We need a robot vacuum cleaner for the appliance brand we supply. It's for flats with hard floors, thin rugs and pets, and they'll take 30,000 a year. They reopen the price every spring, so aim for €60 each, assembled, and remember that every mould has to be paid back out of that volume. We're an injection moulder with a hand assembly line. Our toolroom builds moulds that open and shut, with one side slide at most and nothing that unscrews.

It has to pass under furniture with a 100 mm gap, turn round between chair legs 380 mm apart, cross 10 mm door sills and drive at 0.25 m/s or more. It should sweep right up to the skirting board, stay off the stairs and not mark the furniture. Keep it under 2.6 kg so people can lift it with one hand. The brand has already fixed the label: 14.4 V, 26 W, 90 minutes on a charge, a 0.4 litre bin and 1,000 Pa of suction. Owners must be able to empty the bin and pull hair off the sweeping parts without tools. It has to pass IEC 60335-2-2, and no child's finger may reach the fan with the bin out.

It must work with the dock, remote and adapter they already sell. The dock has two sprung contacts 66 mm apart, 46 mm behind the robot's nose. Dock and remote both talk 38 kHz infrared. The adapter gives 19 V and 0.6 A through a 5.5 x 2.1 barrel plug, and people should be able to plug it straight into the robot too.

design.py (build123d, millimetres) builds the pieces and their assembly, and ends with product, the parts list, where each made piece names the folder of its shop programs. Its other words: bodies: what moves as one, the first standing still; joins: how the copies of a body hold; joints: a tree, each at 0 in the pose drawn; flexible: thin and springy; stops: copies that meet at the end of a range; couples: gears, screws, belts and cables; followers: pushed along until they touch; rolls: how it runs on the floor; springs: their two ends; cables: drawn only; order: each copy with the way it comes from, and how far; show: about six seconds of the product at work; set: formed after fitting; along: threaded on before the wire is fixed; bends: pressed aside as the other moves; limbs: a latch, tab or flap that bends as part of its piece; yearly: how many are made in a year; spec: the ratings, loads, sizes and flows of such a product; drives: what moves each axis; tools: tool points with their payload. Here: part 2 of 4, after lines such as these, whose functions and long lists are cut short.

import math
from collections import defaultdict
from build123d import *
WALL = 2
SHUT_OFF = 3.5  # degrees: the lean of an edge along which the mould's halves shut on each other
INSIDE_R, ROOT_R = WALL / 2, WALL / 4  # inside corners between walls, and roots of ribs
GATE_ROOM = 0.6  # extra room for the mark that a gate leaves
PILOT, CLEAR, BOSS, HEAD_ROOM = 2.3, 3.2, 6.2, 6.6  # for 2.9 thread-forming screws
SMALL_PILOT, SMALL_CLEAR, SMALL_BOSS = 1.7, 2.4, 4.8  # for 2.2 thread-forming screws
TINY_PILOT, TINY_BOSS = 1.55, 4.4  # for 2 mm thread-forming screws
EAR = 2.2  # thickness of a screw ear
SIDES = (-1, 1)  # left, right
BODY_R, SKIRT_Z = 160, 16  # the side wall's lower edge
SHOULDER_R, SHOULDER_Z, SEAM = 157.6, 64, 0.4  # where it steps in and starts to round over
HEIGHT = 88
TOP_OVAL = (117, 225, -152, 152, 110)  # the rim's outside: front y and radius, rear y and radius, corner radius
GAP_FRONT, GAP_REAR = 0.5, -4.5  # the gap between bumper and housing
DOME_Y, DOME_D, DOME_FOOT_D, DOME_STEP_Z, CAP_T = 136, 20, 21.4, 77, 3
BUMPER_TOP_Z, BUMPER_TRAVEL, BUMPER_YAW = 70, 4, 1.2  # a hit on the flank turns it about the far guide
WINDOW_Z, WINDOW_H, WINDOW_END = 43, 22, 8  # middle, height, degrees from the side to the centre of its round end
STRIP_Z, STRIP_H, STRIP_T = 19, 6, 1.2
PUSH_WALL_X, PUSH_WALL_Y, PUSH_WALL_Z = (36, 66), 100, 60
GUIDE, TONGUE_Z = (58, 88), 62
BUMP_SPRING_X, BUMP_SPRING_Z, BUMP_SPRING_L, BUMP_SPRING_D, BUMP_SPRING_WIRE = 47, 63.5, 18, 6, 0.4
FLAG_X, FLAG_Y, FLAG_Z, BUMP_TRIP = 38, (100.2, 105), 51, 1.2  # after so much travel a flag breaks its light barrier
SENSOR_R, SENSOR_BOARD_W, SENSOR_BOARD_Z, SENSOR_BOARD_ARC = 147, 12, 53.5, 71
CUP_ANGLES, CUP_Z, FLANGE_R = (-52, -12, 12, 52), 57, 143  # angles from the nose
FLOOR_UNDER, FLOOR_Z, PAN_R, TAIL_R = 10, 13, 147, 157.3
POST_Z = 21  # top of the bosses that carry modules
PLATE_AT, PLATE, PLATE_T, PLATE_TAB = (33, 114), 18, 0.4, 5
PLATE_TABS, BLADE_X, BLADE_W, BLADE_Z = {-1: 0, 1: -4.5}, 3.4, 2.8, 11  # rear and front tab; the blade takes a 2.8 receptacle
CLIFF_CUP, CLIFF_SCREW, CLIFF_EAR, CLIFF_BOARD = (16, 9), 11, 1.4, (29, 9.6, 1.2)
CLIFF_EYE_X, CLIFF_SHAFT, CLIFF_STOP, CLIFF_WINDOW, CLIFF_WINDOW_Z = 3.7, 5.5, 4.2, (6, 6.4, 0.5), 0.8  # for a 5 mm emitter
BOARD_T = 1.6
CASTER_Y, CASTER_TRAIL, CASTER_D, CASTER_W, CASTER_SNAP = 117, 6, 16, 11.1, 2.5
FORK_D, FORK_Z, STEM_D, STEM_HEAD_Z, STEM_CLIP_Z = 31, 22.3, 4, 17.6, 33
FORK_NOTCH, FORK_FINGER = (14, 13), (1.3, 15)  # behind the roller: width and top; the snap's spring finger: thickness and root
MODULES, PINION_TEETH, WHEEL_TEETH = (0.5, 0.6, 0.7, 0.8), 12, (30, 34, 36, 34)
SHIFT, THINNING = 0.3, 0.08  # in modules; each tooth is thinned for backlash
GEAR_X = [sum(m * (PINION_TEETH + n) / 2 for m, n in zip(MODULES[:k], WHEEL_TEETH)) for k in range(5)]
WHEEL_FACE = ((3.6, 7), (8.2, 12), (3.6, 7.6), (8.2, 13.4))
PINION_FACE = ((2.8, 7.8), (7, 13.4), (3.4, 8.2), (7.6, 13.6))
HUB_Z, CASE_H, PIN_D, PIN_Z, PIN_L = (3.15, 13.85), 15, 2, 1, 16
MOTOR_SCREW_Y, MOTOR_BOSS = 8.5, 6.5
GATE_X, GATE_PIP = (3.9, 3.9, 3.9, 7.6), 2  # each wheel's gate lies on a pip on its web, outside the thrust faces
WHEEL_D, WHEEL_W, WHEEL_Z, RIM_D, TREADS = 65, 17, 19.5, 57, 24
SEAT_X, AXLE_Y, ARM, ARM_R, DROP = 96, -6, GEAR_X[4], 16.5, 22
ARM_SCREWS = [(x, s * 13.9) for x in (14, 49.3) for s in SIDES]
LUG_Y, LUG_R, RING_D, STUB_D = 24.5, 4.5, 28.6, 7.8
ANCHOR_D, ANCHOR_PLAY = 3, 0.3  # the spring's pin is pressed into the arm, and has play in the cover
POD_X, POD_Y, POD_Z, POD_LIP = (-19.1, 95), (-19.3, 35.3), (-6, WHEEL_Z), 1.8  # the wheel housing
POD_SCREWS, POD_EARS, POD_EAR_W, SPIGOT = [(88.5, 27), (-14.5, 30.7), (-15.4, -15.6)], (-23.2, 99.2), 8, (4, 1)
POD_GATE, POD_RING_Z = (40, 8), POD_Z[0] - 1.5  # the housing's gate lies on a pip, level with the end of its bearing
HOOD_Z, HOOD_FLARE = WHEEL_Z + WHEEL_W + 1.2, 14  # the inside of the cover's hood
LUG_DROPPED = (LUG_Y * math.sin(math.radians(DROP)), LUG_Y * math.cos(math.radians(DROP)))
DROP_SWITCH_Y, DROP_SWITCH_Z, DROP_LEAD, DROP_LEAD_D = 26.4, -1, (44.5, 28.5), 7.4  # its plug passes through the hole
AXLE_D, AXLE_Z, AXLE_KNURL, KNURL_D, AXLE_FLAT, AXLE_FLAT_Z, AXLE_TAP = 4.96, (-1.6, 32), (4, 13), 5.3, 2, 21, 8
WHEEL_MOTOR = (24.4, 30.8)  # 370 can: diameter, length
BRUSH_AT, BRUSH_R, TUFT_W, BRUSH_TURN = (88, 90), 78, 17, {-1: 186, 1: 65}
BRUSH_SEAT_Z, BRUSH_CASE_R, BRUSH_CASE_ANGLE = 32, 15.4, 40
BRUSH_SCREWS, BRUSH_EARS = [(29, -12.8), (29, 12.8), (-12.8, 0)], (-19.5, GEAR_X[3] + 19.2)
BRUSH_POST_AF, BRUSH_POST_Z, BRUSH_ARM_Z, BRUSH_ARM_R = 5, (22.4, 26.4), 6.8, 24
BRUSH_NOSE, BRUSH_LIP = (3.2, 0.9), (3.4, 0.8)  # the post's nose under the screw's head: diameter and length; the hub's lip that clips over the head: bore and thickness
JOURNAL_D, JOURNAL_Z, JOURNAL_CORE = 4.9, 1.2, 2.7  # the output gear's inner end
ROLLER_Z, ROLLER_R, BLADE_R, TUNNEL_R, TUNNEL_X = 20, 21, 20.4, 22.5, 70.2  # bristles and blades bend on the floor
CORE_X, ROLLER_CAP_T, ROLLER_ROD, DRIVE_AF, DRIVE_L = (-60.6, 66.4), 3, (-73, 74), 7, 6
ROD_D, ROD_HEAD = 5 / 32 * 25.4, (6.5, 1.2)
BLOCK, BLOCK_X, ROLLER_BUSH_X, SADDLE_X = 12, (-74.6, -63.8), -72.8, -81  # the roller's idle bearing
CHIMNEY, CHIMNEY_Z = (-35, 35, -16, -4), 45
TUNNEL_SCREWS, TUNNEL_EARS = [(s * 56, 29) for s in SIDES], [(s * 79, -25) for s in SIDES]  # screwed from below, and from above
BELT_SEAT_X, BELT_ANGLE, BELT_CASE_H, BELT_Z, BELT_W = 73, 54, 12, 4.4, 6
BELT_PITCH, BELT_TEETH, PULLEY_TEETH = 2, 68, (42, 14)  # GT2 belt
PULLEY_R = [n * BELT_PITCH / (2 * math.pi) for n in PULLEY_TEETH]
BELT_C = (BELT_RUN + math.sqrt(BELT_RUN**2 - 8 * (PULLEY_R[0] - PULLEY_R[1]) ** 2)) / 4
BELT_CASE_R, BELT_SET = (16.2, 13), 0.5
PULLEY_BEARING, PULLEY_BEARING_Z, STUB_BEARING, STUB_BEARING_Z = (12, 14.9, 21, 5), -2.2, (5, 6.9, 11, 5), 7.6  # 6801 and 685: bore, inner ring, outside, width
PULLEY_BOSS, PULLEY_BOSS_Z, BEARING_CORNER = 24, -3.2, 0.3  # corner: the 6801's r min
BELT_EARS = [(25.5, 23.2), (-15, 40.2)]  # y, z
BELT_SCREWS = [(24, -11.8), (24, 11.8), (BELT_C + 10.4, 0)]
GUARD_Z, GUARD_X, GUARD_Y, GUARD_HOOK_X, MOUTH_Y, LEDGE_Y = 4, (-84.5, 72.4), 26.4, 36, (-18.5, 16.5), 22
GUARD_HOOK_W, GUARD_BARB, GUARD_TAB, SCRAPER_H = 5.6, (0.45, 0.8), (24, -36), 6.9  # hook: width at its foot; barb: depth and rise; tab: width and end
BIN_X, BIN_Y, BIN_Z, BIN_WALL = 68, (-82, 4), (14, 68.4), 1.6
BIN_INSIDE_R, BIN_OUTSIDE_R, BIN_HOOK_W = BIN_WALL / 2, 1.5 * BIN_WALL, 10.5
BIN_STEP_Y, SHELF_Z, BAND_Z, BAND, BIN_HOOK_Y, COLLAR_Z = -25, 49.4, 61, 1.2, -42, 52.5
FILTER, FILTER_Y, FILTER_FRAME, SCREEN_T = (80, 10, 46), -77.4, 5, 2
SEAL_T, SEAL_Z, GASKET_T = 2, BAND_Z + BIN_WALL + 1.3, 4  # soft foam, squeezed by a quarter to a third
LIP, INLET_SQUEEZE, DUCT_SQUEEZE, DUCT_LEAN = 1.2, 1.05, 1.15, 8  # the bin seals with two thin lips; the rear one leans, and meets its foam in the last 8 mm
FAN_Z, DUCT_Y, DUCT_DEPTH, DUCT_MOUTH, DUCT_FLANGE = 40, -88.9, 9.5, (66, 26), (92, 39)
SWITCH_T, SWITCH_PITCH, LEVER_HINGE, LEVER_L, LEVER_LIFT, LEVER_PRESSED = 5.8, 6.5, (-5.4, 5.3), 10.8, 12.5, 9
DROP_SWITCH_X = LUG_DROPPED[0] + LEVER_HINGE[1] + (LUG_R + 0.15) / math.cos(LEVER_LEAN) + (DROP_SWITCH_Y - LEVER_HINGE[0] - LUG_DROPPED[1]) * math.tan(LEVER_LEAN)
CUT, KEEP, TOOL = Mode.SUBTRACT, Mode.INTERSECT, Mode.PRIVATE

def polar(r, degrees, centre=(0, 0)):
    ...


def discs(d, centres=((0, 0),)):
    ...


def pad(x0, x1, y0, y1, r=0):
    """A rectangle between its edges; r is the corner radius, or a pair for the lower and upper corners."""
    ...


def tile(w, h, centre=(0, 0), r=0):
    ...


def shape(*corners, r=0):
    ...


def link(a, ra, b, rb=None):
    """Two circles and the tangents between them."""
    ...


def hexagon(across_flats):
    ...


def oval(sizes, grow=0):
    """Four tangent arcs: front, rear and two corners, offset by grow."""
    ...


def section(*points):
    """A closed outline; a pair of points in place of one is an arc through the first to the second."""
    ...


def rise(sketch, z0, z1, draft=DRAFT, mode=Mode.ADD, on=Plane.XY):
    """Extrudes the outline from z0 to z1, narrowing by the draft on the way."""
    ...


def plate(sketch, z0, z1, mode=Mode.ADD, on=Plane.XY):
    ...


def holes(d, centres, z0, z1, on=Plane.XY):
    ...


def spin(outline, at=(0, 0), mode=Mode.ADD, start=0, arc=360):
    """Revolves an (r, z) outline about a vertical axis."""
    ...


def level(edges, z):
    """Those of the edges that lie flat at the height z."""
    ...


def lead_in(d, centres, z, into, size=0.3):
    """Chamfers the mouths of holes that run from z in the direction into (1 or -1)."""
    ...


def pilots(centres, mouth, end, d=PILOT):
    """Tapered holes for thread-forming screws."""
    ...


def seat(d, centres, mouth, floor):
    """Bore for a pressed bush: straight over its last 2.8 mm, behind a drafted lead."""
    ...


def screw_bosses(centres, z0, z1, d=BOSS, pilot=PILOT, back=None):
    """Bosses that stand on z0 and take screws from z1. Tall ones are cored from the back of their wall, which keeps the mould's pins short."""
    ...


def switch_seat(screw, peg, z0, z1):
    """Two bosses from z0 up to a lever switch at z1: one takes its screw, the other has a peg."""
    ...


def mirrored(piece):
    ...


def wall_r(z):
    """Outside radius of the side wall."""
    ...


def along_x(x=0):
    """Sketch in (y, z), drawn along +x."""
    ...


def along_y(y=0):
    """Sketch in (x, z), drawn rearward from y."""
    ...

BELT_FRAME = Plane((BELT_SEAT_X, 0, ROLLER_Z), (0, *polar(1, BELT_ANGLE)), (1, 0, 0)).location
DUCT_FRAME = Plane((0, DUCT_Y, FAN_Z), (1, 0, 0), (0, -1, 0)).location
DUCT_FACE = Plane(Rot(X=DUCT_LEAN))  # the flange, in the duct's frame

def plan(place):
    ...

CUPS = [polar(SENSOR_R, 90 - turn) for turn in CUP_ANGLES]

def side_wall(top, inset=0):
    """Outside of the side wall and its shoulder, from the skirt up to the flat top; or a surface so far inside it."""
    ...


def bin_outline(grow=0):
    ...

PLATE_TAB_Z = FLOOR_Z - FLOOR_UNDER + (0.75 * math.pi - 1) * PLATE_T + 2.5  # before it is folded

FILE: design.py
def charging_plate(folded):
    """Plate whose two tabs and blade stand up through the floor; folded: the tabs are bent flat over it."""
    t, y, z = PLATE_T, PLATE / 2, FLOOR_Z - FLOOR_UNDER
    k = math.sqrt(0.5)
    low = [(y - 1, -t), (y, -t), ((y + 2 * t * k, t - 2 * t * k), (y + 2 * t, t))]
    back = [(y + t, t), ((y + t * k, t - t * k), (y, 0)), (y - 1, 0)]
    if folded:
        tip = [(y + 2 * t, z - t), ((y + 2 * t * k, z - t + 2 * t * k), (y, z + t)), (y - 2.5, z + t), (y - 2.5, z), (y, z), ((y + t * k, z - t + t * k), (y + t, z - t))]
    else:
        tip = [(y + 2 * t, PLATE_TAB_Z), (y + t, PLATE_TAB_Z)]
    with BuildPart() as contact:
        plate(tile(PLATE, PLATE - 1), -t, 0)
        for end, x in PLATE_TABS.items():
            plate(section(*low, *tip, *back), -PLATE_TAB / 2, PLATE_TAB / 2, on=Plane((x, 0, 0), (0, end, 0), (end, 0, 0)))
        plate(section(*low, (y + 2 * t, BLADE_Z), (y + t, BLADE_Z), *back), -BLADE_W / 2, BLADE_W / 2, on=along_x(BLADE_X))
    return contact.part


def make_charging_plate():
    return charging_plate(folded=True)


def make_cliff_cup():
    """Black holder: emitter and receiver each look down a shaft of its own, through a window of its own; z = 0 at its ears' underside"""
    depth = POST_Z - FLOOR_UNDER
    with BuildPart() as cup:
        rise(tile(*CLIFF_CUP, r=1), 0, -depth)
        plate(tile(*CLIFF_BOARD[:2], r=2), 0, CLIFF_EAR)
        for s in SIDES:
            eye = (s * CLIFF_EYE_X, 0)
            rise(tile(CLIFF_SHAFT + 0.7, CLIFF_SHAFT + 0.7, eye, 1), CLIFF_EAR, -1.2, mode=CUT)  # for the emitter's flange
            rise(tile(CLIFF_SHAFT, CLIFF_SHAFT, eye, 1), -1.2, 2 - depth, mode=CUT)
            holes(CLIFF_STOP, [eye], -depth, 0)
            plate(tile(CLIFF_WINDOW[0] + 0.2, CLIFF_WINDOW[1] + 0.2, eye, 0.6), -depth, CLIFF_WINDOW_Z - depth, CUT)
        holes(SMALL_CLEAR, [(s * CLIFF_SCREW, 0) for s in SIDES], 0, CLIFF_EAR)
    return cup.part


def make_cliff_window():
    """Sunk behind the cup's dividing wall"""
    with BuildPart() as window:
        plate(tile(*CLIFF_WINDOW[:2], r=0.8), 0, CLIFF_WINDOW[2])
    return window.part


# ======== Bumper
def band(z0, z1, inner, outer):
    """Section of a strip that follows the side wall, between two offsets from its outside."""
    return shape((wall_r(z0) + inner, z0), (wall_r(z0) + outer, z0), (wall_r(z1) + outer, z1), (wall_r(z1) + inner, z1))


def half_ring(mode=KEEP):
    """The bumper's end faces lean by the draft."""
    return rise(pad(-200, 200, GAP_FRONT - 0.3, 200), SKIRT_Z - 1, BUMPER_TOP_Z + 1, mode=mode)


def window_opening(mode=TOOL):
    """A slot round the bumper, with round ends and bevelled edges."""
    r0, land, r1, bevel = 152, wall_r(WINDOW_Z) - WALL + 1, 164, 18
    h0 = WINDOW_H / 2
    h1 = h0 + (r1 - land) * math.tan(math.radians(bevel))
    edge = [(r0, h0), (land, h0), (r1, h1)]
    with BuildPart() as opening:
        spin(shape(*[(r, WINDOW_Z - h) for r, h in edge], *[(r, WINDOW_Z + h) for r, h in edge[::-1]]), start=WINDOW_END, arc=180 - 2 * WINDOW_END)
        for turn in (WINDOW_END, 180 - WINDOW_END):
            add(Solid.make_cylinder(h0 - 0.02, land - r0, Plane((*polar(r0, turn), WINDOW_Z), (0, 0, 1), (*polar(1, turn), 0))))
            add(Solid.make_cone(h0 - 0.02, h1 - 0.02, r1 - land, Plane((*polar(land, turn), WINDOW_Z), (0, 0, 1), (*polar(1, turn), 0))))
    return opening.part if mode == TOOL else add(opening.part, mode=mode)


def make_bumper():
    with BuildPart() as bumper:
        spin(band(SKIRT_Z, SHOULDER_Z, -WALL, 0), start=-90)
        spin(pad(FLANGE_R, SHOULDER_R - 1, SHOULDER_Z - WALL, SHOULDER_Z), start=-90)
        fillet(level(bumper.edges(), SHOULDER_Z - WALL).sort_by(SortBy.LENGTH)[-1], INSIDE_R)
        half_ring()
        window_opening(CUT)
        rise(discs(BOSS + 4.2, CUPS), SHOULDER_Z, SENSOR_BOARD_Z + BOARD_T)  # cups for the top's bosses
        for turn in CUP_ANGLES:
            rise(Rot(Z=90 - turn) * pad(SENSOR_R, SHOULDER_R - 1.2, -1.6, 1.6), SHOULDER_Z - WALL, CUP_Z + 0.3)
        rise(discs(BOSS + 0.6, CUPS), SHOULDER_Z, CUP_Z, mode=CUT)
        holes(CLEAR, CUPS, SENSOR_BOARD_Z, CUP_Z)
    return bumper.part


def make_bumper_window():
    with BuildPart() as window:
        spin(band(WINDOW_Z - WINDOW_H / 2 - 3, WINDOW_Z + WINDOW_H / 2 + 3, -WALL - 1.5, -WALL), start=-90)
        rise(pad(-200, 200, 7, 200), SKIRT_Z, SHOULDER_Z, mode=KEEP)
    return window.part


def make_bumper_strip():
    with BuildPart() as strip:
        spin(band(STRIP_Z, STRIP_Z + STRIP_H, 0, STRIP_T), start=WINDOW_END, arc=180 - 2 * WINDOW_END)
    return strip.part


def make_bumper_top():
    """The dark crescent. It slides under the rim, and carries the bumper on two slotted tongues."""
    under = BUMPER_TOP_Z - WALL
    with BuildPart() as top:
        spin(side_wall(BUMPER_TOP_Z), start=-90)
        spin(side_wall(BUMPER_TOP_Z, WALL), mode=CUT, start=-90)
        plate(pad(-200, 200, GAP_FRONT + 0.2, 200), SHOULDER_Z, HEIGHT, KEEP)
        plate(oval(TOP_OVAL, -2), SHOULDER_Z, HEIGHT, CUT)
        holes(DOME_FOOT_D + 0.15, [(0, DOME_Y)], under, BUMPER_TOP_Z)
        screw_bosses(CUPS, under, CUP_Z)
        for s in SIDES:  # push wall with spring peg, tongue and flag
            x0, x1 = (s * x for x in PUSH_WALL_X)
            plate(pad(x0, x1, PUSH_WALL_Y + 1, 116), under, BUMPER_TOP_Z)
            wall = shape((PUSH_WALL_Y + 0.07, BUMPER_TOP_Z), (PUSH_WALL_Y - 0.04, PUSH_WALL_Z), (PUSH_WALL_Y + 1.9, PUSH_WALL_Z), (PUSH_WALL_Y + 2.2, BUMPER_TOP_Z))
            plate(wall, x0, x1, on=along_x())
            rise(pad(s * FLAG_X - 0.9, s * FLAG_X + 0.9, FLAG_Y[0] - 0.15, FLAG_Y[1]), under, FLAG_Z)
            plate(discs(4, [(s * BUMP_SPRING_X, BUMP_SPRING_Z)]), -1, 3, on=along_y(PUSH_WALL_Y))
            plate(pad(s * GUIDE[0] - 5.6, s * GUIDE[0] + 5.6, GUIDE[1] - 5.6, PUSH_WALL_Y + 1, (5, 0)), TONGUE_Z, TONGUE_Z + WALL)
            plate(link((s * GUIDE[0], GUIDE[1] + 0.15), BOSS / 2 + 0.15, (s * GUIDE[0], GUIDE[1] + BUMPER_TRAVEL - 0.15)), TONGUE_Z, TONGUE_Z + WALL, CUT)
    return top.part


def make_dome():
    """Infrared-passing tube; z = 0 at the underside of the bumper's top."""
    top = HEIGHT - CAP_T - BUMPER_TOP_Z + WALL
    with BuildPart() as dome:
        rise(discs(DOME_FOOT_D), 0, DOME_STEP_Z - BUMPER_TOP_Z + WALL, 1)
        fillet(dome.edges().group_by(Axis.Z)[-1], 0.5)
        rise(discs(DOME_D + 0.3), 0, top, 1)
        plate(discs(DOME_FOOT_D + 2.6), -1.4, 0)
        rise(discs(DOME_D - 3), -1.4, top, mode=CUT)
    return dome.part


def make_dome_cap():
    """The plated cone hangs below its spigot, and turns light from all round down onto the receiver."""
    r = DOME_D / 2
    with BuildPart() as cap:
        spin(shape((0, CAP_T), (r + 0.2, CAP_T), (r + 0.2, 0), (r - 1.75, 0), (r - 1.75, -1.2), (r - 2.1, -1.6), (r - 3, -1.6), (r - 3.1, 0), (2.3, 0), (2.2, -1.6), (0.3, -3.2), (0, -3.2)))
        fillet(cap.edges().group_by(Axis.Z)[-1], 0.8)
    return cap.part


# ======== Gears: the wheels and side brushes share the pinion and the first two
def involute(module, teeth, shift):
    """Spur gear outline, 20 degrees, with a tooth on +x."""
    pressure = math.radians(20)
    r = module * teeth / 2
    base, tip, root = r * math.cos(pressure), r + module * (1 + shift), r - module * (1.25 - shift)

    def half(radius):
        roll = math.acos(min(base / radius, 1))
        return math.degrees((math.pi / 2 + 2 * shift * math.tan(pressure) - THINNING) / teeth + math.tan(pressure) - pressure - math.tan(roll) + roll)

    mid, points = 0.6 * base + 0.4 * tip, []
    for k in range(teeth):
        a = 360 * k / teeth
        points += [polar(root, a - half(base)), polar(base, a - half(base)), (polar(mid, a - half(mid)), polar(tip, a - half(tip))),
                   polar(tip, a + half(tip)), (polar(mid, a + half(mid)), polar(base, a + half(base))), polar(root, a + half(base))]
    return section(*points)


def pinion_teeth(stage):
    plate(involute(MODULES[stage], PINION_TEETH, SHIFT), *PINION_FACE[stage])


def wheel_teeth(stage, hub_d, cored_from):
    """The wheel of a stage, cored out from its lower (0) or upper (1) face."""
    z = WHEEL_FACE[stage][cored_from]
    plate(involute(MODULES[stage], WHEEL_TEETH[stage], -SHIFT), *WHEEL_FACE[stage])
    plate(discs(MODULES[stage] * (WHEEL_TEETH[stage] - 8.5)).cut(discs(hub_d)), z, WHEEL_FACE[stage][1 - cored_from] + (2 if cored_from else -2), CUT)


def gate_spot(stage):
    """The tip of the pip, on the wheel's cored side and level with the hub's end."""
    return GATE_X[stage], 0, HUB_Z[stage % 2]


def gate_pip(stage):
    x, y, tip = gate_spot(stage)
    rise(discs(GATE_PIP, [(x, y)]), WHEEL_FACE[stage][1 - stage % 2] + (2 if stage % 2 else -2), tip, 4)


def make_pinion():
    """Straight teeth, so that it leaves a plain mould"""
    with BuildPart() as pinion:
        pinion_teeth(0)
        holes(1.98, [(0, 0)], *PINION_FACE[0])  # pressed on the knurl of the motor's 2 mm shaft
        lead_in(1.98, [(0, 0)], PINION_FACE[0][0], 1, 0.2)
    return pinion.part


def compound_gear(stage):
    with BuildPart() as gear:
        wheel_teeth(stage, 4.6, stage % 2)
        gate_pip(stage)
        pinion_teeth(stage + 1)
        plate(discs(4.4), *HUB_Z)
        holes(PIN_D + 0.1, [(0, 0)], *HUB_Z)
        lead_in(PIN_D + 0.1, [(0, 0)], HUB_Z[0], 1, 0.2)
    return gear.part


def make_first_gear():
    return compound_gear(0)


def make_second_gear():
    return compound_gear(1)


def make_third_gear():
    return compound_gear(2)


def make_axle_gear():
    with BuildPart() as gear:
        wheel_teeth(3, 9, 1)
        gate_pip(3)
        rise(discs(8.8), WHEEL_FACE[3][0], HUB_Z[0])
        plate(discs(8.8), WHEEL_FACE[3][0], HUB_Z[1])
        holes(KNURL_D - 0.08, [(0, 0)], *HUB_Z)
        rise(discs(KNURL_D + 0.5), HUB_Z[1], AXLE_KNURL[0] + 7, 5, CUT)
    return gear.part


def make_brush_gear():
    """Output gear with its shaft and the hexagon post for the brush."""
    with BuildPart() as gear:
        wheel_teeth(2, 8.4, 1)
        plate(discs(8), HUB_Z[0], WHEEL_FACE[2][0])
        plate(discs(JOURNAL_D), JOURNAL_Z, HUB_Z[0])
        rise(discs(8.4), WHEEL_FACE[2][1], HUB_Z[1])
        plate(discs(5.92), HUB_Z[1], BRUSH_POST_Z[0] - 1.2)
        rise(discs(5.92), BRUSH_POST_Z[0] - 1.2, BRUSH_POST_Z[0], 3)
        rise(hexagon(BRUSH_POST_AF), *BRUSH_POST_Z)
        plate(discs(BRUSH_NOSE[0]), BRUSH_POST_Z[1], BRUSH_POST_Z[1] + BRUSH_NOSE[1])
        rise(discs(JOURNAL_CORE), PIN_Z, 18, mode=CUT)
        pilots([(0, 0)], BRUSH_POST_Z[1] + BRUSH_NOSE[1], 17.9, SMALL_PILOT)
    return gear.part


def gear_tub(length, r, pins, screws):
    """Floor, wall, pin seats and screw bosses of a gear case, with the motor's holes."""
    plate(link((0, 0), r, (length, 0)), 0, WALL)
    rise(link((0, 0), r, (length, 0)), WALL, CASE_H)
    rise(link((0, 0), r - 1.6, (length, 0)), CASE_H, WALL, mode=CUT)
    fillet(level(edges(Select.LAST), WALL), INSIDE_R)
    screw_bosses(screws, WALL, CASE_H, SMALL_BOSS - 0.2, SMALL_PILOT, back=0)
    plate(discs(5, pins), WALL, 3)
    holes(PIN_D - 0.03, pins, PIN_Z - 0.1, 3)
    holes(MOTOR_BOSS + 0.1, [(0, 0)], 0, WALL)
    holes(CLEAR, [(0, s * MOTOR_SCREW_Y) for s in SIDES], 0, WALL)


def gear_lid(length, r, pins, screws):
    plate(link((0, 0), r - 0.1, (length, 0)), CASE_H, CASE_H + WALL)
    plate(discs(5, pins), CASE_H - 1, CASE_H + 3)
    holes(PIN_D + 0.1, pins, CASE_H - 1, PIN_Z + PIN_L + 0.1)
    lead_in(PIN_D + 0.1, pins, CASE_H - 1, 1)
    holes(SMALL_CLEAR, screws, CASE_H, CASE_H + WALL)


# ======== Wheel module, drawn for the left side
def make_left_arm():
    """The gear case is the swing arm; the ring round the motor is its inner trunnion."""
    axle = [(ARM, 0)]
    with BuildPart() as arm:
        gear_tub(ARM, ARM_R, [(x, 0) for x in GEAR_X[1:4]], ARM_SCREWS)
        plate(link((0, ARM_R + 3.5), LUG_R, (0, LUG_Y)), 0, 3)
        plate(pad(-LUG_R, LUG_R, ARM_R - 1.2, ARM_R + 3.5), 0, 3)
        rise(link((0, ARM_R - 0.4), 1, (0, LUG_Y), 3.4), 3, 5.5)
        holes(ANCHOR_D - 0.04, [(0, LUG_Y)], PIN_Z - 0.1, 5.5)
        rise(discs(RING_D), 0, -7)
        fillet(level(arm.edges(Select.LAST), 0), ROOT_R)
        rise(discs(WHEEL_MOTOR[0] + 0.7), -7, 0, mode=CUT)
        rise(discs(12.6, axle), 0, -3.2)
        plate(discs(12.6, axle), WALL, 3)
        seat(9, axle, 3, -2)  # for a 5 x 9 x 5 bush
    return arm.part


def make_left_arm_cover():
    axle = [(ARM, 0)]
    with BuildPart() as cover:
        gear_lid(ARM, ARM_R, [(x, 0) for x in GEAR_X[1:4]], ARM_SCREWS)
        plate(link((0, 0), LUG_R, (0, LUG_Y)), CASE_H, CASE_H + WALL)
        plate(discs(6.8, [(0, LUG_Y)]), CASE_H - 1.5, CASE_H + 3)
        holes(ANCHOR_D + ANCHOR_PLAY, [(0, LUG_Y)], CASE_H - 1.5, PIN_Z + PIN_L + 0.1)  # only the gear pins locate the cover
        lead_in(ANCHOR_D + ANCHOR_PLAY, [(0, LUG_Y)], CASE_H - 1.5, 1)
        rise(discs(STUB_D), CASE_H + WALL, POD_Z[1] + 4)  # outer trunnion
        rise(discs(STUB_D - 3.6), POD_Z[1] + 4, CASE_H + WALL, mode=CUT)
        plate(discs(12.6, axle), CASE_H - 1, CASE_H)
        rise(discs(12.6, axle), CASE_H + WALL, CASE_H + 5.2)
        seat(9, axle, CASE_H - 1, CASE_H + 4)  # for a 5 x 9 x 5 bush
        holes(5.6, axle, CASE_H, CASE_H + 6)
    return cover.part


def pod_slot(x):
    z = POD_Z[1] - POD_EAR_W / 2
    return link((x, z), CLEAR / 2, (x, z + 8), CLEAR / 2 + 0.15)


def open_room(outline, z):
    """A room from the joint face to z. Two tapered lips frame its open lower side, so that the mould's halves shut on leaning edges."""
    with BuildPart() as lips:
        rise(pad(-200, 200, -200, POD_Y[0] + POD_LIP), z, POD_Z[1])
        rise(outline, POD_Z[1], z, SHUT_OFF + 1, CUT)
    with BuildPart() as room:
        rise(outline, POD_Z[1], z)
        fillet(level(room.edges(), z), INSIDE_R)
        add(lips.part, mode=CUT)
    return room.part


def pod_room():
    return open_room(pad(POD_X[0] + 1.8, POD_X[1] - 1.8, POD_Y[0] - 5, POD_Y[1] - 1.8, (0, 5.2)), POD_Z[0] + WALL)


def make_left_wheel_housing():
    z0, z1 = POD_Z
    floor, foot, room = z0 + WALL, POST_Z - WHEEL_D / 2, pod_room()
    stop = [(52, ARM_R + 2.96)]
    screw, peg = ((DROP_SWITCH_X, DROP_SWITCH_Y + s * SWITCH_PITCH / 2) for s in (1, -1))
    with BuildPart() as pod:
        rise(pad(*POD_X, *POD_Y, (0, 7)), z1, z0)
        add(room, mode=CUT)
        rise(discs(RING_D + 4), floor, -0.2)  # bearing of the arm's ring
        plate(discs(RING_D + 4), POD_RING_Z, z0)
        rise(discs(3, [POD_GATE]), z0, POD_RING_Z, 8)
        rise(discs(RING_D + 0.25), -0.2, POD_RING_Z, mode=CUT)
        lead_in(RING_D + 0.25, [(0, 0)], -0.2, -1)
        rise(discs(6, stop), floor, 3)  # the arm's upper stop, braced to the wall
        rise(pad(stop[0][0] - 0.8, stop[0][0] + 0.8, stop[0][1], POD_Y[1] - 1), floor, 0)
        rise(discs(3, stop), 3, floor, mode=CUT)
        plate(discs(TINY_BOSS, [screw]), z0 - 1, z0)
        switch_seat(screw, peg, floor, DROP_SWITCH_Z)
        holes(DROP_LEAD_D, [DROP_LEAD], z0, floor)
        rise(discs(SMALL_BOSS + 0.5, POD_SCREWS), floor, z1)  # the spring hooks on the rear one
        rise(discs(SPIGOT[0], POD_SCREWS), z1, z1 + SPIGOT[1], 8)  # they locate the cover
        pilots(POD_SCREWS, z1 + SPIGOT[1], z1 - 8, SMALL_PILOT)
        rise(discs(2.8, POD_SCREWS), z0, z1 - 10, mode=CUT)
        for x, wall in zip(POD_EARS, (POD_X[0] + 1, POD_X[1] - 1)):  # slotted feet
            rise(pad(wall, x + math.copysign(POD_EAR_W / 2, x), foot, foot + EAR), z1, z1 - POD_EAR_W)
            plate(pod_slot(x), -foot - EAR - 1, -foot + 1, CUT, Plane.XZ)
    return pod.part


def wheel_hood(grow, low):
    """Its front flares out where the wheel swings down."""
    r = POD_Y[1] - 1.8 + grow
    x, y = polar(r, 180 - HOOD_FLARE, (ARM, 0))
    return section((ARM + r, low), (ARM + r, 0), ((ARM, r), (x, y)), (x - (y - low) * math.tan(math.radians(HOOD_FLARE)), low))


def hood_room():
    return open_room(wheel_hood(0, POD_Y[0] - 5), HOOD_Z)


def make_left_wheel_cover():
    z0, z1, room = POD_Z[1], HOOD_Z, hood_room()
    stop = [polar(LUG_R + 2.98, -DROP, LUG_DROPPED)]
    with BuildPart() as cover:
        plate(tile(300, 300), z0, z0 + WALL)
        rise(wheel_hood(1.7, POD_Y[0] - 5), z0 + WALL, z1 + 1.8)
        fillet(level(cover.edges(Select.LAST), z0 + WALL), INSIDE_R)
        fillet(level(cover.edges(), z1 + 1.8), INSIDE_R + 1.7)
        add(room, mode=CUT)
        rise(pad(*POD_X, *POD_Y, (0, 7)), z0, z1 + WALL, mode=KEEP)
        plate(discs(12), CASE_H + WALL + 0.2, z0)  # bearing of the outer trunnion
        rise(discs(12), z0 + WALL, z0 + 6)
        fillet(level(cover.edges(Select.LAST), z0 + WALL), ROOT_R)
        rise(discs(STUB_D + 0.25), CASE_H + WALL + 0.2, z0 + 4.4, mode=CUT)
        lead_in(STUB_D + 0.25, [(0, 0)], CASE_H + WALL + 0.2, 1)
        rise(discs(6, stop), z0, CASE_H + 0.2)  # the arm's lower stop
        rise(discs(3, stop), z0 + WALL, CASE_H + 1.7, mode=CUT)
        plate(discs(6, POD_SCREWS), z0 + WALL, z0 + WALL + SPIGOT[1])
        rise(discs(SPIGOT[0] + 0.1, POD_SCREWS), z0, z0 + SPIGOT[1] + 0.05, 8, CUT)
        holes(SMALL_CLEAR, POD_SCREWS, z0, z0 + WALL + SPIGOT[1])
    return cover.part


def make_right_arm():
    return mirrored(make_left_arm())


def make_right_arm_cover():
    return mirrored(make_left_arm_cover())


def make_right_wheel_housing():
    return mirrored(make_left_wheel_housing())


def make_right_wheel_cover():
    return mirrored(make_left_wheel_cover())


def make_axle():
    (z0, z1), (k0, k1), r = AXLE_Z, AXLE_KNURL, AXLE_D / 2
    with BuildPart() as axle:
        spin(shape((0, z0), (r - 0.3, z0), (r, z0 + 0.3), (r, k0 - 0.4), (KNURL_D / 2, k0), (KNURL_D / 2, k1), (r, k1 + 0.4), (r, z1 - 0.3), (r - 0.3, z1), (0, z1)))
        plate(discs(8).cut(tile(2 * AXLE_FLAT, 2 * AXLE_FLAT)), AXLE_FLAT_Z, z1, CUT)  # square for the wheel
        holes(2.5, [(0, 0)], z1 - AXLE_TAP, z1)  # M2.5
        holes(2.05, [(0, 0)], z1 - AXLE_TAP - 1.5, z1)
    return axle.part


def make_wheel():
    z0, z1, end = WHEEL_Z, WHEEL_Z + WHEEL_W, AXLE_Z[1]
    with BuildPart() as wheel:
        rise(discs(RIM_D), z0, z1)
        rise(discs(RIM_D - 2 * WALL), z0, z1 - WALL, mode=CUT)
        rise(discs(10.4), z1 - WALL, AXLE_FLAT_Z + 0.2)
        fillet(level(wheel.edges(), z1 - WALL), INSIDE_R)
        for turn in range(0, 360, 60):
            rise(Rot(Z=turn + 30) * pad(4.4, RIM_D / 2 - 1.2, -0.65, 0.65), z1 - WALL, z0 + 5)
        fillet(level(wheel.edges(), z1 - WALL).filter_by(GeomType.LINE), ROOT_R)
        rise(tile(2 * AXLE_FLAT + 0.14, 2 * AXLE_FLAT + 0.14), AXLE_FLAT_Z + 0.2, end, mode=CUT)  # the screw draws it tight on the square
        rise(tile(2 * AXLE_FLAT + 0.9, 2 * AXLE_FLAT + 0.9), AXLE_FLAT_Z + 0.1, AXLE_FLAT_Z + 0.6, 45, CUT)
        holes(2.8, [(0, 0)], end, z1)
        holes(6.4, [(0, 0)], end + WALL, z1)
    return wheel.part


def make_tyre():
    """Two staggered rows of tread blocks."""
    z0, z1, mid, step = WHEEL_Z, WHEEL_Z + WHEEL_W, WHEEL_Z + WHEEL_W / 2, 360 / TREADS
    r, root = WHEEL_D / 2, WHEEL_D / 2 - 1.4
    with BuildPart() as tyre:
        for z, phase in ((z0, 0), (z1, step / 2)):
            tread = []
            for k in range(TREADS):
                a = phase + k * step
                tread += [polar(root, a - 0.36 * step), polar(r, a - 0.3 * step), (polar(r, a), polar(r, a + 0.3 * step)), polar(root, a + 0.36 * step)]
            plate(section(*tread), mid, z)
        rise(discs(RIM_D), z0, z1, mode=CUT)
    return tyre.part


def make_brush_case():
    output = [(GEAR_X[3], 0)]
    with BuildPart() as case:
        plate(link((BRUSH_EARS[0], 0), 3.8, (BRUSH_EARS[1], 0)), 0, WALL)
        gear_tub(GEAR_X[3], BRUSH_CASE_R, [(x, 0) for x in GEAR_X[1:3]], BRUSH_SCREWS)
        plate(discs(8.6, output), WALL, 3)
        rise(discs(8.6, output), 0, -1)
        holes(JOURNAL_D + 0.2, output, JOURNAL_Z - 0.8, 3)  # its floor stands clear of the gate mark on the journal's end
        holes(CLEAR, [(x, 0) for x in BRUSH_EARS], 0, WALL)
    return case.part


def make_brush_cover():
    output, end = [(GEAR_X[3], 0)], BRUSH_POST_Z[0] - 0.4
    with BuildPart() as cover:
        gear_lid(GEAR_X[3], BRUSH_CASE_R, [(x, 0) for x in GEAR_X[1:3]], BRUSH_SCREWS)
        plate(discs(13.6, output), CASE_H - 1, CASE_H)
        rise(discs(13.6, output), CASE_H + WALL, end)
        seat(10, output, CASE_H - 1, CASE_H + 5)  # for a 6 x 10 x 6 bush
        rise(discs(9.6, output), CASE_H + 5, end - 1, 5, CUT)  # for the dust seal
        holes(6.6, output, CASE_H, end)
    return cover.part


def make_brush_hub():
    """Moulded over the roots of three tufts; z = 0 on the floor."""
    top, seat = (BRUSH_SEAT_Z - z for z in BRUSH_POST_Z)
    z = BRUSH_ARM_Z
    with BuildPart() as hub:
        spin(shape((BRUSH_LIP[0] / 2, top), (5, top), (11.5, z + 1.2), (11.5, z - 1), (4.6, seat - 3.2), (2.6, seat - 3.2), (2.6, seat - BRUSH_LIP[1]), (BRUSH_LIP[0] / 2, seat - BRUSH_LIP[1])))
        for turn in (0, 120, 240):
            plate(Rot(Z=turn) * shape((8, -3.4), (BRUSH_ARM_R, -2.6), (BRUSH_ARM_R, 2.6), (8, 3.4)), z - 2, z + 2)
            plate(Rot(Z=turn) * pad(12, BRUSH_ARM_R, -1.5, 1.5), z - 1, z + 1, CUT)
        rise(hexagon(BRUSH_POST_AF + 0.1), top, seat, mode=CUT)
    return hub.part


def make_tuft():
    """A bundle of nylon bristles that droops to the floor and fans out."""
    z, start, strands = BRUSH_ARM_Z, BRUSH_ARM_R + 5, 9
    fan = math.degrees(math.atan(TUFT_W / 2 / (BRUSH_R - 20)))
    tips = []
    for k in range(strands):
        a, half = fan * (2 * (k + 0.5) / strands - 1), fan / strands
        tips += [polar(BRUSH_R - 20.2, a - 0.85 * half, (20, 0)), polar(BRUSH_R - 20.2, a + 0.85 * half, (20, 0)), polar(22, a + half, (20, 0))]
    with BuildPart() as tuft:
        plate(shape((12, -1.5), (start + 1, -1.5), *tips[:-1], (start + 1, 1.5), (12, 1.5)), 0, 10)
        droop = section((10, z + 1), (start, z + 1), (42, 4.2), ((50, 2.4), (58, 1.8)), (80, 1.3), (80, 0), (58, 0.3), ((49.6, 0.9), (41.4, 2.6)), (start - 0.3, z - 1), (10, z - 1))
        plate(droop, -12, 12, KEEP, along_y())
    return tuft.part

# ======== Caster
def caster_seat():
    """The pin snaps in from below, so that the roller pulls out for cleaning."""
    y, z, half = -CASTER_TRAIL, CASTER_D / 2, CASTER_SNAP / 2
    return discs(2.98, [(y, z)]) + shape((y - half, z), (y - half, z - 1.3), (y - 2.2, z - 4), (y + 2.2, z - 4), (y + half, z - 1.3), (y + half, z))


def finger_slits():
    """Two slits in each cheek free the seat's front lip as a spring finger."""
    y, z, (thick, root) = -CASTER_TRAIL, CASTER_D / 2, FORK_FINGER
    front = y + 1.5 + thick
    behind = caster_seat() & pad(y + 0.15, front, 0, root)
    behind += shape((y + 0.15, z), (y + 1.47, z), (y + 1.2, root), (y + 0.25, root))
    return behind + shape((front, z - 4), (front + 3, z - 4), (front + 2.88, root), (front + 0.12, root))


def skirt_notch(mode=TOOL):
    """The fork's skirt is open behind the roller."""
    width, top = FORK_NOTCH
    return rise(tile(width, 8, (0, -FORK_D / 2)), FLOOR_UNDER, top, SHUT_OFF, mode)


def make_caster_fork():
    axle, top = (-CASTER_TRAIL, CASTER_D / 2), FORK_Z - WALL
    cheek = section((-14, top), (-14, 10), (-10.4, 10), (axle[0] - 3.8, axle[1]), (polar(3.8, 230, axle), polar(3.8, 285, axle)), (9, 10), (14, 10), (14, top))
    with BuildPart() as cheeks:
        plate(cheek, -10, 10, on=along_x())
        rise(tile(PIN_L + 2.6, 40), top, 0, mode=KEEP)
        plate(discs(FORK_D - 1.6), 0, top, KEEP)
        rise(tile(CASTER_W + 2 * GATE_ROOM, 40), 3, top, mode=CUT)
    with BuildPart() as fork:
        rise(discs(FORK_D), 10, FORK_Z)
        rise(discs(FORK_D - 3.2), 10, top, mode=CUT)
        add(cheeks.part)
        plate(discs(8.4), top, STEM_HEAD_Z)
        fillet(level(fork.edges(), top), 0.8)
        holes(STEM_D - 0.06, [(0, 0)], STEM_HEAD_Z, FORK_Z)
        plate(caster_seat(), -PIN_L / 2 - 0.15, PIN_L / 2 + 0.15, CUT, along_x())
        plate(finger_slits(), -10, 10, CUT, along_x())
        skirt_notch(CUT)
    return fork.part


def make_caster_roller():
    r, w = CASTER_D / 2, CASTER_W / 2
    with BuildPart() as roller:
        spin(section((1.6, -w), (r - 1, -w), ((r, 0), (r - 1, w)), (1.6, w)))
        for s in SIDES:
            spin(shape((3.3, s * w), (5.5, s * w), (5.3, s * 1), (3.5, s * 1)), mode=CUT)
    return roller.part


def stem_profile():
    """z = 0 under the head."""
    end, r = STEM_CLIP_Z + 2.2 - STEM_HEAD_Z, STEM_D / 2
    return [(0, -1.2), (3, -1.2), (3.25, -0.95), (3.25, 0), (r, 0), (r, end - 0.4), (r - 0.4, end), (0, end)]


def make_caster_stem():
    groove = STEM_CLIP_Z + 0.05 - STEM_HEAD_Z
    with BuildPart() as stem:
        spin(shape(*stem_profile()))
        spin(pad(1.6, 3, groove, groove + 0.65), mode=CUT)  # for a DIN 6799 3.2 clip
    return stem.part


# ======== Roller module
def tunnel(grow_r=0, grow_x=0, mode=TOOL):
    """The half round over the roller, with drafted ends."""
    with BuildPart() as half:
        plate(discs(2 * (TUNNEL_R + grow_r), [(0, ROLLER_Z)]), -80, 80, on=along_x())
        rise(tile(2 * (TUNNEL_X + grow_x), 70), ROLLER_Z, CHIMNEY_Z, mode=KEEP)
        fillet(half.edges().filter_by_position(Axis.Z, ROLLER_Z + 1, CHIMNEY_Z).filter_by(lambda edge: abs(edge.center().X) > TUNNEL_X - 1), INSIDE_R + grow_r)
    return half.part if mode == TOOL else add(half.part, mode=mode)


def chimney(grow=0):
    x0, x1, y0, y1 = CHIMNEY
    return pad(x0 - grow, x1 + grow, y0 - grow, y1 + grow, 2 + grow)


def saddle(grow=0):
    """The square channel in which the roller's end block lies."""
    return pad(SADDLE_X - grow, -TUNNEL_X + 1 - grow, -BLOCK / 2 - 0.15 - grow, BLOCK / 2 + 0.15 + grow)


def make_roller_housing():
    top = ROLLER_Z + BLOCK / 2 + 0.05
    with BuildPart() as buffers:  # they lead the bin's foot down, and back it against the duct's gasket
        for s in SIDES:
            rise(pad(s * 44, s * 46, BIN_STEP_Y - 0.1, -16), ROLLER_Z, ROLLER_Z + 13)
        plate(shape((BIN_STEP_Y - 0.2, ROLLER_Z + 3), (BIN_STEP_Y + 2.5, ROLLER_Z + 13), (BIN_STEP_Y - 0.2, ROLLER_Z + 13)), -50, 50, CUT, along_x())
    with BuildPart() as housing:
        tunnel(WALL, 2.4, Mode.ADD)
        rise(chimney(3.4), ROLLER_Z + 10, CHIMNEY_Z)
        rise(saddle(WALL), ROLLER_Z, top + WALL)
        add(buffers.part.solids())
        for x, y in TUNNEL_SCREWS + TUNNEL_EARS:
            plate(link((x, y), 3.6, (math.copysign(min(abs(x), TUNNEL_X), x), y * 0.8)), ROLLER_Z, ROLLER_Z + EAR)
        rise(discs(BOSS + 0.2, TUNNEL_SCREWS), ROLLER_Z + EAR, ROLLER_Z + 9.5)
        for y, z in BELT_EARS:  # lugs for the belt case
            lug = section((y - 3.4, ROLLER_Z), (y + 3.4, ROLLER_Z), (y + 3.1, z), ((y, z + 3.1), (y - 3.1, z)))
            plate(lug, BELT_SEAT_X - 9.5, BELT_SEAT_X, on=along_x())
            rise(discs(PILOT + 0.06, [(y, z)]), BELT_SEAT_X, BELT_SEAT_X - 8.3, mode=CUT, on=along_x())
        plate(tile(200, 100), 0, ROLLER_Z, CUT)
        tunnel(mode=CUT)
        rise(chimney(), ROLLER_Z + 10, CHIMNEY_Z, mode=CUT)
        rise(saddle(), ROLLER_Z, top, mode=CUT)
        rise(pad(SADDLE_X, BLOCK_X[0] + 1.4, -BLOCK / 2 - GATE_ROOM, BLOCK / 2 + GATE_ROOM), ROLLER_Z, top + GATE_ROOM, mode=CUT)  # for the block's gate
        pilots(TUNNEL_SCREWS, ROLLER_Z, ROLLER_Z + 8.3)
        holes(CLEAR, TUNNEL_EARS, ROLLER_Z, ROLLER_Z + EAR)
        holes(PULLEY_BOSS + 0.3, [(0, ROLLER_Z)], 60, 80, along_x())
    return housing.part


def belt_outline(grow=0):
    return link((0, 0), BELT_CASE_R[0] + grow, (BELT_C, 0), BELT_CASE_R[1] + grow)


BELT_EAR_SPOTS = [plan(BELT_FRAME.inverse() * Pos(BELT_SEAT_X, y, z)) for y, z in BELT_EARS]


def make_belt_case():
    mouth = PULLEY_BEARING_Z + PULLEY_BEARING[3]
    with BuildPart() as case:
        plate(belt_outline(), 0, WALL)
        for x, y in BELT_EAR_SPOTS:
            plate(link((x, y), 3.6, (x, y / 2)), 0, WALL)
        rise(belt_outline(), WALL, BELT_CASE_H)
        rise(belt_outline(-1.5), BELT_CASE_H, WALL, mode=CUT)
        screw_bosses(BELT_SCREWS, WALL, BELT_CASE_H, SMALL_BOSS, SMALL_PILOT)
        rise(discs(PULLEY_BOSS), 0, PULLEY_BOSS_Z)
        plate(discs(PULLEY_BOSS), WALL, mouth)
        seat(PULLEY_BEARING[2], [(0, 0)], mouth, PULLEY_BEARING_Z)
        holes(PULLEY_BEARING[1] + 2, [(0, 0)], PULLEY_BOSS_Z, PULLEY_BEARING_Z)  # the roller's cap runs close behind this lip, and keeps hair out
        for y, r in ((0, 5.1), (-8, 1.4), (8, 1.4)):  # the motor slides in these slots to set the belt
            plate(link((BELT_C - BELT_SET, y), r, (BELT_C + BELT_SET, y)), 0, WALL, CUT)
        holes(CLEAR, BELT_EAR_SPOTS, 0, WALL)
    return case.part


def make_belt_cover():
    """A lip centres it in the case; its boss reaches into the large pulley."""
    top, (_, inner, outside, width) = BELT_CASE_H + 1.6, STUB_BEARING
    with BuildPart() as cover:
        plate(belt_outline(-0.1), BELT_CASE_H, top)
        plate(belt_outline(-1.6).cut(belt_outline(-2.7), discs(SMALL_BOSS + 2, BELT_SCREWS)), BELT_CASE_H - 1, BELT_CASE_H)
        rise(discs(outside + 3.4), BELT_CASE_H, STUB_BEARING_Z)
        plate(discs(outside + 3.4), top, top + 1)
        rise(discs(outside + 0.12), STUB_BEARING_Z, STUB_BEARING_Z + width + 0.15, mode=CUT)
        lead_in(outside + 0.12, [(0, 0)], STUB_BEARING_Z, 1)
        holes(inner + 1.5, [(0, 0)], STUB_BEARING_Z, STUB_BEARING_Z + width + 0.6)
        holes(8, [(BELT_C, 0)], BELT_CASE_H, BELT_CASE_H + 0.5)  # room for the motor's shaft and its pulley's gate
        holes(SMALL_CLEAR, BELT_SCREWS, BELT_CASE_H, top)
    return cover.part


def pulley_outline(which):
    """GT2 grooves, one on +x."""
    r, n, points = PULLEY_R[which] - 0.26, PULLEY_TEETH[which], []
    for k in range(n):
        a, mouth, flank = 360 * k / n, math.degrees(0.72 / PULLEY_R[which]), math.degrees(0.54 / PULLEY_R[which])
        points += [polar(r, a - mouth), polar(r - 0.5, a - flank), (polar(r - 0.78, a), polar(r - 0.5, a + flank)), polar(r, a + mouth)]
    return section(*points)


def make_roller_pulley():
    """It runs between two ball bearings, with a shoulder against each inner ring."""
    z0, z1 = BELT_Z - 0.2, BELT_Z + BELT_W + 0.2
    shoulder, end = PULLEY_BEARING_Z + PULLEY_BEARING[3], STUB_BEARING_Z + STUB_BEARING[3]
    with BuildPart() as pulley:
        plate(pulley_outline(0), z0, z1)
        plate(discs(2 * PULLEY_R[0] + 1.3), z0 - 1, z0)
        rise(discs(2 * PULLEY_R[0] - 5.6), z1, z0 + 1, mode=CUT)
        plate(discs(STUB_BEARING[1] - 0.3), z0, STUB_BEARING_Z)
        fillet(level(pulley.edges(), z0 + 1), INSIDE_R)
        plate(discs(STUB_BEARING[0] + 0.03), STUB_BEARING_Z, end)
        chamfer(pulley.edges().group_by(Axis.Z)[-1], 0.3)
        rise(discs(2), end, z0 + 1, mode=CUT)
        plate(discs(PULLEY_BEARING[1] - 0.3), shoulder, z0 - 1)
        plate(discs(PULLEY_BEARING[0] + 0.04), PULLEY_BEARING_Z, shoulder)
        fillet([level(pulley.edges(), z).sort_by(SortBy.LENGTH)[0] for z in (shoulder, z0 - 1)], BEARING_CORNER)
        rise(discs(PULLEY_BEARING[0] + 0.04), PULLEY_BEARING_Z, PULLEY_BOSS_Z, 15)
        rise(hexagon(DRIVE_AF + 0.25), PULLEY_BOSS_Z, PULLEY_BOSS_Z + DRIVE_L + 0.2, mode=CUT)
        rise(hexagon(DRIVE_AF + 1.25), PULLEY_BOSS_Z - 0.1, PULLEY_BOSS_Z + 0.5, 45, CUT)
    return pulley.part


def make_motor_pulley():
    z0, z1 = BELT_Z - 0.2, BELT_Z + BELT_W + 0.2
    with BuildPart() as pulley:
        plate(pulley_outline(1), z0, z1)
        plate(discs(2 * PULLEY_R[1] + 2), z1, z1 + 1)
        holes(2.28, [(0, 0)], z0, z1 + 1)  # pressed on the knurl of the motor's 2.3 mm shaft
        lead_in(2.28, [(0, 0)], z0, 1, 0.2)
    return pulley.part


BELT_LEAN = math.asin((PULLEY_R[0] - PULLEY_R[1]) / BELT_C)
BELT_SPAN = BELT_C * math.cos(BELT_LEAN)


def on_belt(s, h):
    """The point s along the loop, clockwise from the top of the large pulley, and h outside the pitch line."""
    (r1, r2), a = PULLEY_R, BELT_LEAN
    if s < BELT_SPAN:
        return (r1 + h) * math.sin(a) + s * math.cos(a), (r1 + h) * math.cos(a) - s * math.sin(a)
    s -= BELT_SPAN
    if s < r2 * (math.pi - 2 * a):
        return polar(r2 + h, 90 - math.degrees(a + s / r2), (BELT_C, 0))
    s -= r2 * (math.pi - 2 * a)
    if s < BELT_SPAN:
        return BELT_C + (r2 + h) * math.sin(a) - s * math.cos(a), -(r2 + h) * math.cos(a) - s * math.sin(a)
    return polar(r1 + h, math.degrees(a - (s - BELT_SPAN) / r1) - 90)


def make_belt():
    tooth = [(-0.68, 0), (-0.48, 0.47), (-0.22, 0.7), (0.22, 0.7), (0.48, 0.47), (0.68, 0)]
    with BuildPart() as belt:
        plate(link((0, 0), PULLEY_R[0] + 0.38, (BELT_C, 0), PULLEY_R[1] + 0.38), BELT_Z, BELT_Z + BELT_W)
        plate(shape(*[on_belt((k + 0.5) * BELT_PITCH + u, -0.254 - depth) for k in range(BELT_TEETH) for u, depth in tooth]), BELT_Z, BELT_Z + BELT_W, CUT)
    return belt.part


def core_outline():
    """A cross with a T-slot in each arm."""
    arm = [(2.8, -2.8), (9, -2.8), (9, -0.8), (6.6, -0.8), (6.6, -1.5), (3.6, -1.5), (3.6, 1.5), (6.6, 1.5), (6.6, 0.8), (9, 0.8), (9, 2.8)]
    return [plan(Rot(Z=turn) * Pos(*corner)) for turn in range(0, 360, 90) for corner in arm]


def strip_outline(tip):
    """A foot for the T-slot, and a web out to tip."""
    return [(3.7, -1.4), (6.5, -1.4), (6.5, -0.7), (tip, -0.7), (tip, 0.7), (6.5, 0.7), (6.5, 1.4), (3.7, 1.4)]


def make_roller_core():
    with BuildPart() as core:
        plate(shape(*core_outline()), *CORE_X)
        holes(ROD_D + 0.1, [(0, 0)], *CORE_X)
    return core.part


def make_roller_blade():
    with BuildPart() as blade:
        plate(shape(*strip_outline(BLADE_R)), CORE_X[0] + 0.1, CORE_X[1] - 0.1)
    return blade.part


def make_bristle_strip():
    """The tufts lean so that their tips form a V."""
    tufts, length = 21, CORE_X[1] - CORE_X[0]
    with BuildPart() as strip:
        plate(shape(*strip_outline(9.8)), CORE_X[0] + 0.1, CORE_X[1] - 0.1)
        for k in range(tufts):
            z, lean = CORE_X[0] + (k + 0.5) * length / tufts, 44 * abs(2 * k / (tufts - 1) - 1) - 22
            plate(shape((9.6, -0.7), polar(ROLLER_R, lean - 4), polar(ROLLER_R, lean + 4), (9.6, 0.7)), z - 2.2, z + 2.2)
    return strip.part


def make_roller_rod():
    with BuildPart() as rod:
        plate(discs(ROD_D), *ROLLER_ROD)
        plate(discs(ROD_HEAD[0]), ROLLER_ROD[0] - ROD_HEAD[1], ROLLER_ROD[0])  # it keeps the end block on
    return rod.part


def make_end_block():
    """Square holder of the roller's idle bush."""
    with BuildPart() as block:
        rise(tile(BLOCK, BLOCK, r=2), *BLOCK_X)
        seat(8, [(0, 0)], BLOCK_X[0], ROLLER_BUSH_X + 8)
        holes(ROD_D + 0.6, [(0, 0)], *BLOCK_X)
    return block.part


def roller_cap():
    """End disc; two lugs reach into the corners of the core."""
    plate(discs(26), 0, ROLLER_CAP_T)
    for s in SIDES:
        plate(pad(s * 2.9, s * 5.4, s * 2.9, s * 5.4, 0.4), -2.8, 0)


def make_idle_cap():
    with BuildPart() as cap:
        roller_cap()
        holes(ROD_D + 0.05, [(0, 0)], 0, ROLLER_CAP_T)
    return cap.part


def make_drive_cap():
    with BuildPart() as cap:
        roller_cap()
        rise(hexagon(DRIVE_AF), ROLLER_CAP_T, ROLLER_CAP_T + DRIVE_L)
        holes(ROD_D + 0.05, [(0, 0)], 0, ROLLER_ROD[1] - CORE_X[1] + 0.2)
    return cap.part


def guard_tab():
    return pad(GUARD_TAB[0] / -2, GUARD_TAB[0] / 2, GUARD_TAB[1], 2 - GUARD_Y, (5, 0))


def guard_outline(grow=0):
    return pad(GUARD_X[0] - grow, GUARD_X[1] + grow, -GUARD_Y - grow, GUARD_Y + grow, 5 + grow)


def over_tab(mode=TOOL):
    """The room over the guard's tab, which widens upward."""
    return rise(guard_tab(), GUARD_Z + 1.6, FLOOR_UNDER, -SHUT_OFF, mode)


def barb_windows(top):
    """The openings under the guard's barbs taper with the hooks."""
    return [rise(tile(GUARD_HOOK_W, 2.2, (s * GUARD_HOOK_X, t * (LEDGE_Y + 0.2))), GUARD_Z, top, SHUT_OFF, TOOL) for s in SIDES for t in SIDES]


def make_roller_guard():
    """Clip-in frame round the mouth. Its four barbs slope at 30 degrees, and let go at a pull of 12 N on the tab. It holds the roller's end block in its saddle."""
    top, inner, (barb, ramp) = FLOOR_UNDER, GUARD_Z + 1.6, GUARD_BARB
    hook = [(-1.5, GUARD_Z), (-0.22, GUARD_Z), (-0.1, FLOOR_Z - 0.17), (barb, FLOOR_Z + ramp), (barb, FLOOR_Z + 1), (-0.3, FLOOR_Z + 2.3), (-1.25, FLOOR_Z + 2.3)]
    with BuildPart() as hooks:
        rise(tile(2 * GUARD_HOOK_X + GUARD_HOOK_W, 60), GUARD_Z, ROLLER_Z, SHUT_OFF)
        rise(tile(2 * GUARD_HOOK_X - GUARD_HOOK_W, 70), GUARD_Z, ROLLER_Z, -SHUT_OFF, CUT)
        plate(shape(*[(LEDGE_Y + y, z) for y, z in hook]), -50, 50, KEEP, along_x())
        mirror(about=Plane.XZ)
    with BuildPart() as tab_root:
        over_tab(Mode.ADD)
        rise(pad(-20, 20, -GUARD_Y - 0.1, 2 - GUARD_Y), inner, top, mode=KEEP)
    with BuildPart() as guard:
        rise(guard_outline(), top, GUARD_Z, 14)
        plate(guard_tab(), GUARD_Z, inner)
        add(tab_root.part)
        fillet(level(guard.edges(Select.LAST), inner).filter_by(Axis.X).sort_by(Axis.Y)[0], INSIDE_R)
        rise(guard_outline(-1.7), top, inner, 14, CUT)
        fillet(level(guard.edges(Select.LAST), inner), INSIDE_R)
        add(barb_windows(inner + INSIDE_R), mode=CUT)
        add(hooks.part.solids())
        plate(pad(-TUNNEL_X + 3, TUNNEL_X - 3, MOUTH_Y[0] - 1.6, MOUTH_Y[0]), inner, SCRAPER_H)  # back of the scraper
        plate(pad(-TUNNEL_X + 3, TUNNEL_X - 3, *MOUTH_Y, (0, 3)), GUARD_Z, inner, CUT)
        holes(PULLEY_BOSS + 0.4, [(0, ROLLER_Z)], 60, 80, along_x())
        rise(pad(-TUNNEL_X - 2.2, -TUNNEL_X + 0.1, -BLOCK / 2, BLOCK / 2), inner, ROLLER_Z - BLOCK / 2 - 0.05)  # under the end block
        rise(pad(BLOCK_X[0] - 2.6, BLOCK_X[0] - 0.05, -BLOCK / 2, BLOCK / 2), inner, ROLLER_Z + 3)  # keeps the roller in its socket
        for s in SIDES:
            for t in SIDES:
                rise(pad(s * (TUNNEL_X - 2.4), s * (TUNNEL_X - 0.27), t * (LEDGE_Y - 4), t * (LEDGE_Y - 0.07)), inner, FLOOR_Z)  # locates it in the floor's opening
    return guard.part


def make_scraper():
    with BuildPart() as scraper:
        plate(tile(2 * TUNNEL_X - 6.4, SCRAPER_H), 0, 1)
    return scraper.part


# ======== Bin and air path
def bin_form(inset, step_r, edge_r):
    """The tub with its step over the roller, or what lies so far inside it."""
    top, shelf = BAND_Z + inset, SHELF_Z + inset
    with BuildPart() as form:
        rise(bin_outline(-inset), top, BIN_Z[0] + inset)
        rise(pad(-80, 80, BIN_STEP_Y - inset - 0.35, 20), BIN_Z[0], shelf, mode=CUT)
        fillet(level(form.edges(), shelf).sort_by(Axis.Y)[0], step_r)
        fillet(level(form.edges(), BIN_Z[0] + inset) + level(form.edges(), shelf).sort_by(Axis.Y)[-1:], edge_r)
    return form.part


def bin_room(mode=TOOL):
    with BuildPart() as room:
        add(bin_form(BIN_WALL, BIN_OUTSIDE_R, BIN_INSIDE_R))
        rise(bin_outline(BAND - BIN_WALL), BIN_Z[1], BAND_Z + BIN_WALL)
    return room.part if mode == TOOL else add(room.part, mode=mode)


def bin_outlet(grow=0):
    return tile(DUCT_MOUTH[0] + 3 + 2 * grow, DUCT_MOUTH[1] + 3 + 2 * grow, (0, FAN_Z), 5.5 + grow)


def make_bin():
    """0.4 litre. Air comes up through the shelf, and leaves through the filter in the rear wall."""
    x, front = FILTER[0] / 2, FILTER_Y + FILTER[1] + SCREEN_T + 0.15
    with BuildPart() as lip:
        rise(bin_outlet(LIP + 0.1), -1, 10, on=along_y(BIN_Y[0]))
        plate(tile(100, 100), DUCT_SQUEEZE - GASKET_T, 20, CUT, Plane(DUCT_FRAME * DUCT_FACE.location))
    with BuildPart() as tub:
        add(bin_form(0, BIN_INSIDE_R, BIN_OUTSIDE_R))
        rise(bin_outline(BAND), BIN_Z[1], BAND_Z)
        add(lip.part)
        fillet(tub.edges(Select.LAST).filter_by_position(Axis.Y, BIN_Y[0], BIN_Y[0] + 1), BIN_INSIDE_R)
        plate(chimney(2.5).cut(chimney(1.45)), SHELF_Z, CHIMNEY_Z + GASKET_T - INLET_SQUEEZE)
        bin_room(CUT)
        plate(pad(CHIMNEY[0] - 2, CHIMNEY[1] + 2, CHIMNEY[2] - 2, CHIMNEY[3] + 4.4, 3), SHELF_Z + BIN_WALL, COLLAR_Z)  # seat of the flap
        rise(chimney(), SHELF_Z, COLLAR_Z, mode=CUT)
        for s in SIDES:  # guides of filter and screen
            rise(pad(s * (x + 0.1), s * (x + 2.2), BIN_Y[0] + 0.9, front + 2), BIN_Z[0] + BIN_WALL, BAND_Z + BIN_WALL)
            rise(pad(s * (x - 3), s * (x + 1.6), front - 0.1, front + 2), BIN_Z[0] + BIN_WALL, BAND_Z + BIN_WALL)
        roots = level(tub.edges(), BIN_Z[0] + BIN_WALL).filter_by(Axis.Y).filter_by_position(Axis.X, -x - 3, x + 3)
        fillet(roots.filter_by_position(Axis.Y, BIN_Y[0], front - 1), ROOT_R)
        rise(bin_outlet(0.03), 8, -3, mode=CUT, on=along_y(BIN_Y[0]))
    return tub.part


def hook_window(side, end):
    """The opening over a barb of the bin's cover tapers with the hook."""
    x = BIN_X + BAND
    return rise(tile(1.9, BIN_HOOK_W, (side * (x - 0.25), BIN_HOOK_Y)), BIN_Z[1] + 1.8, end, SHUT_OFF, TOOL)
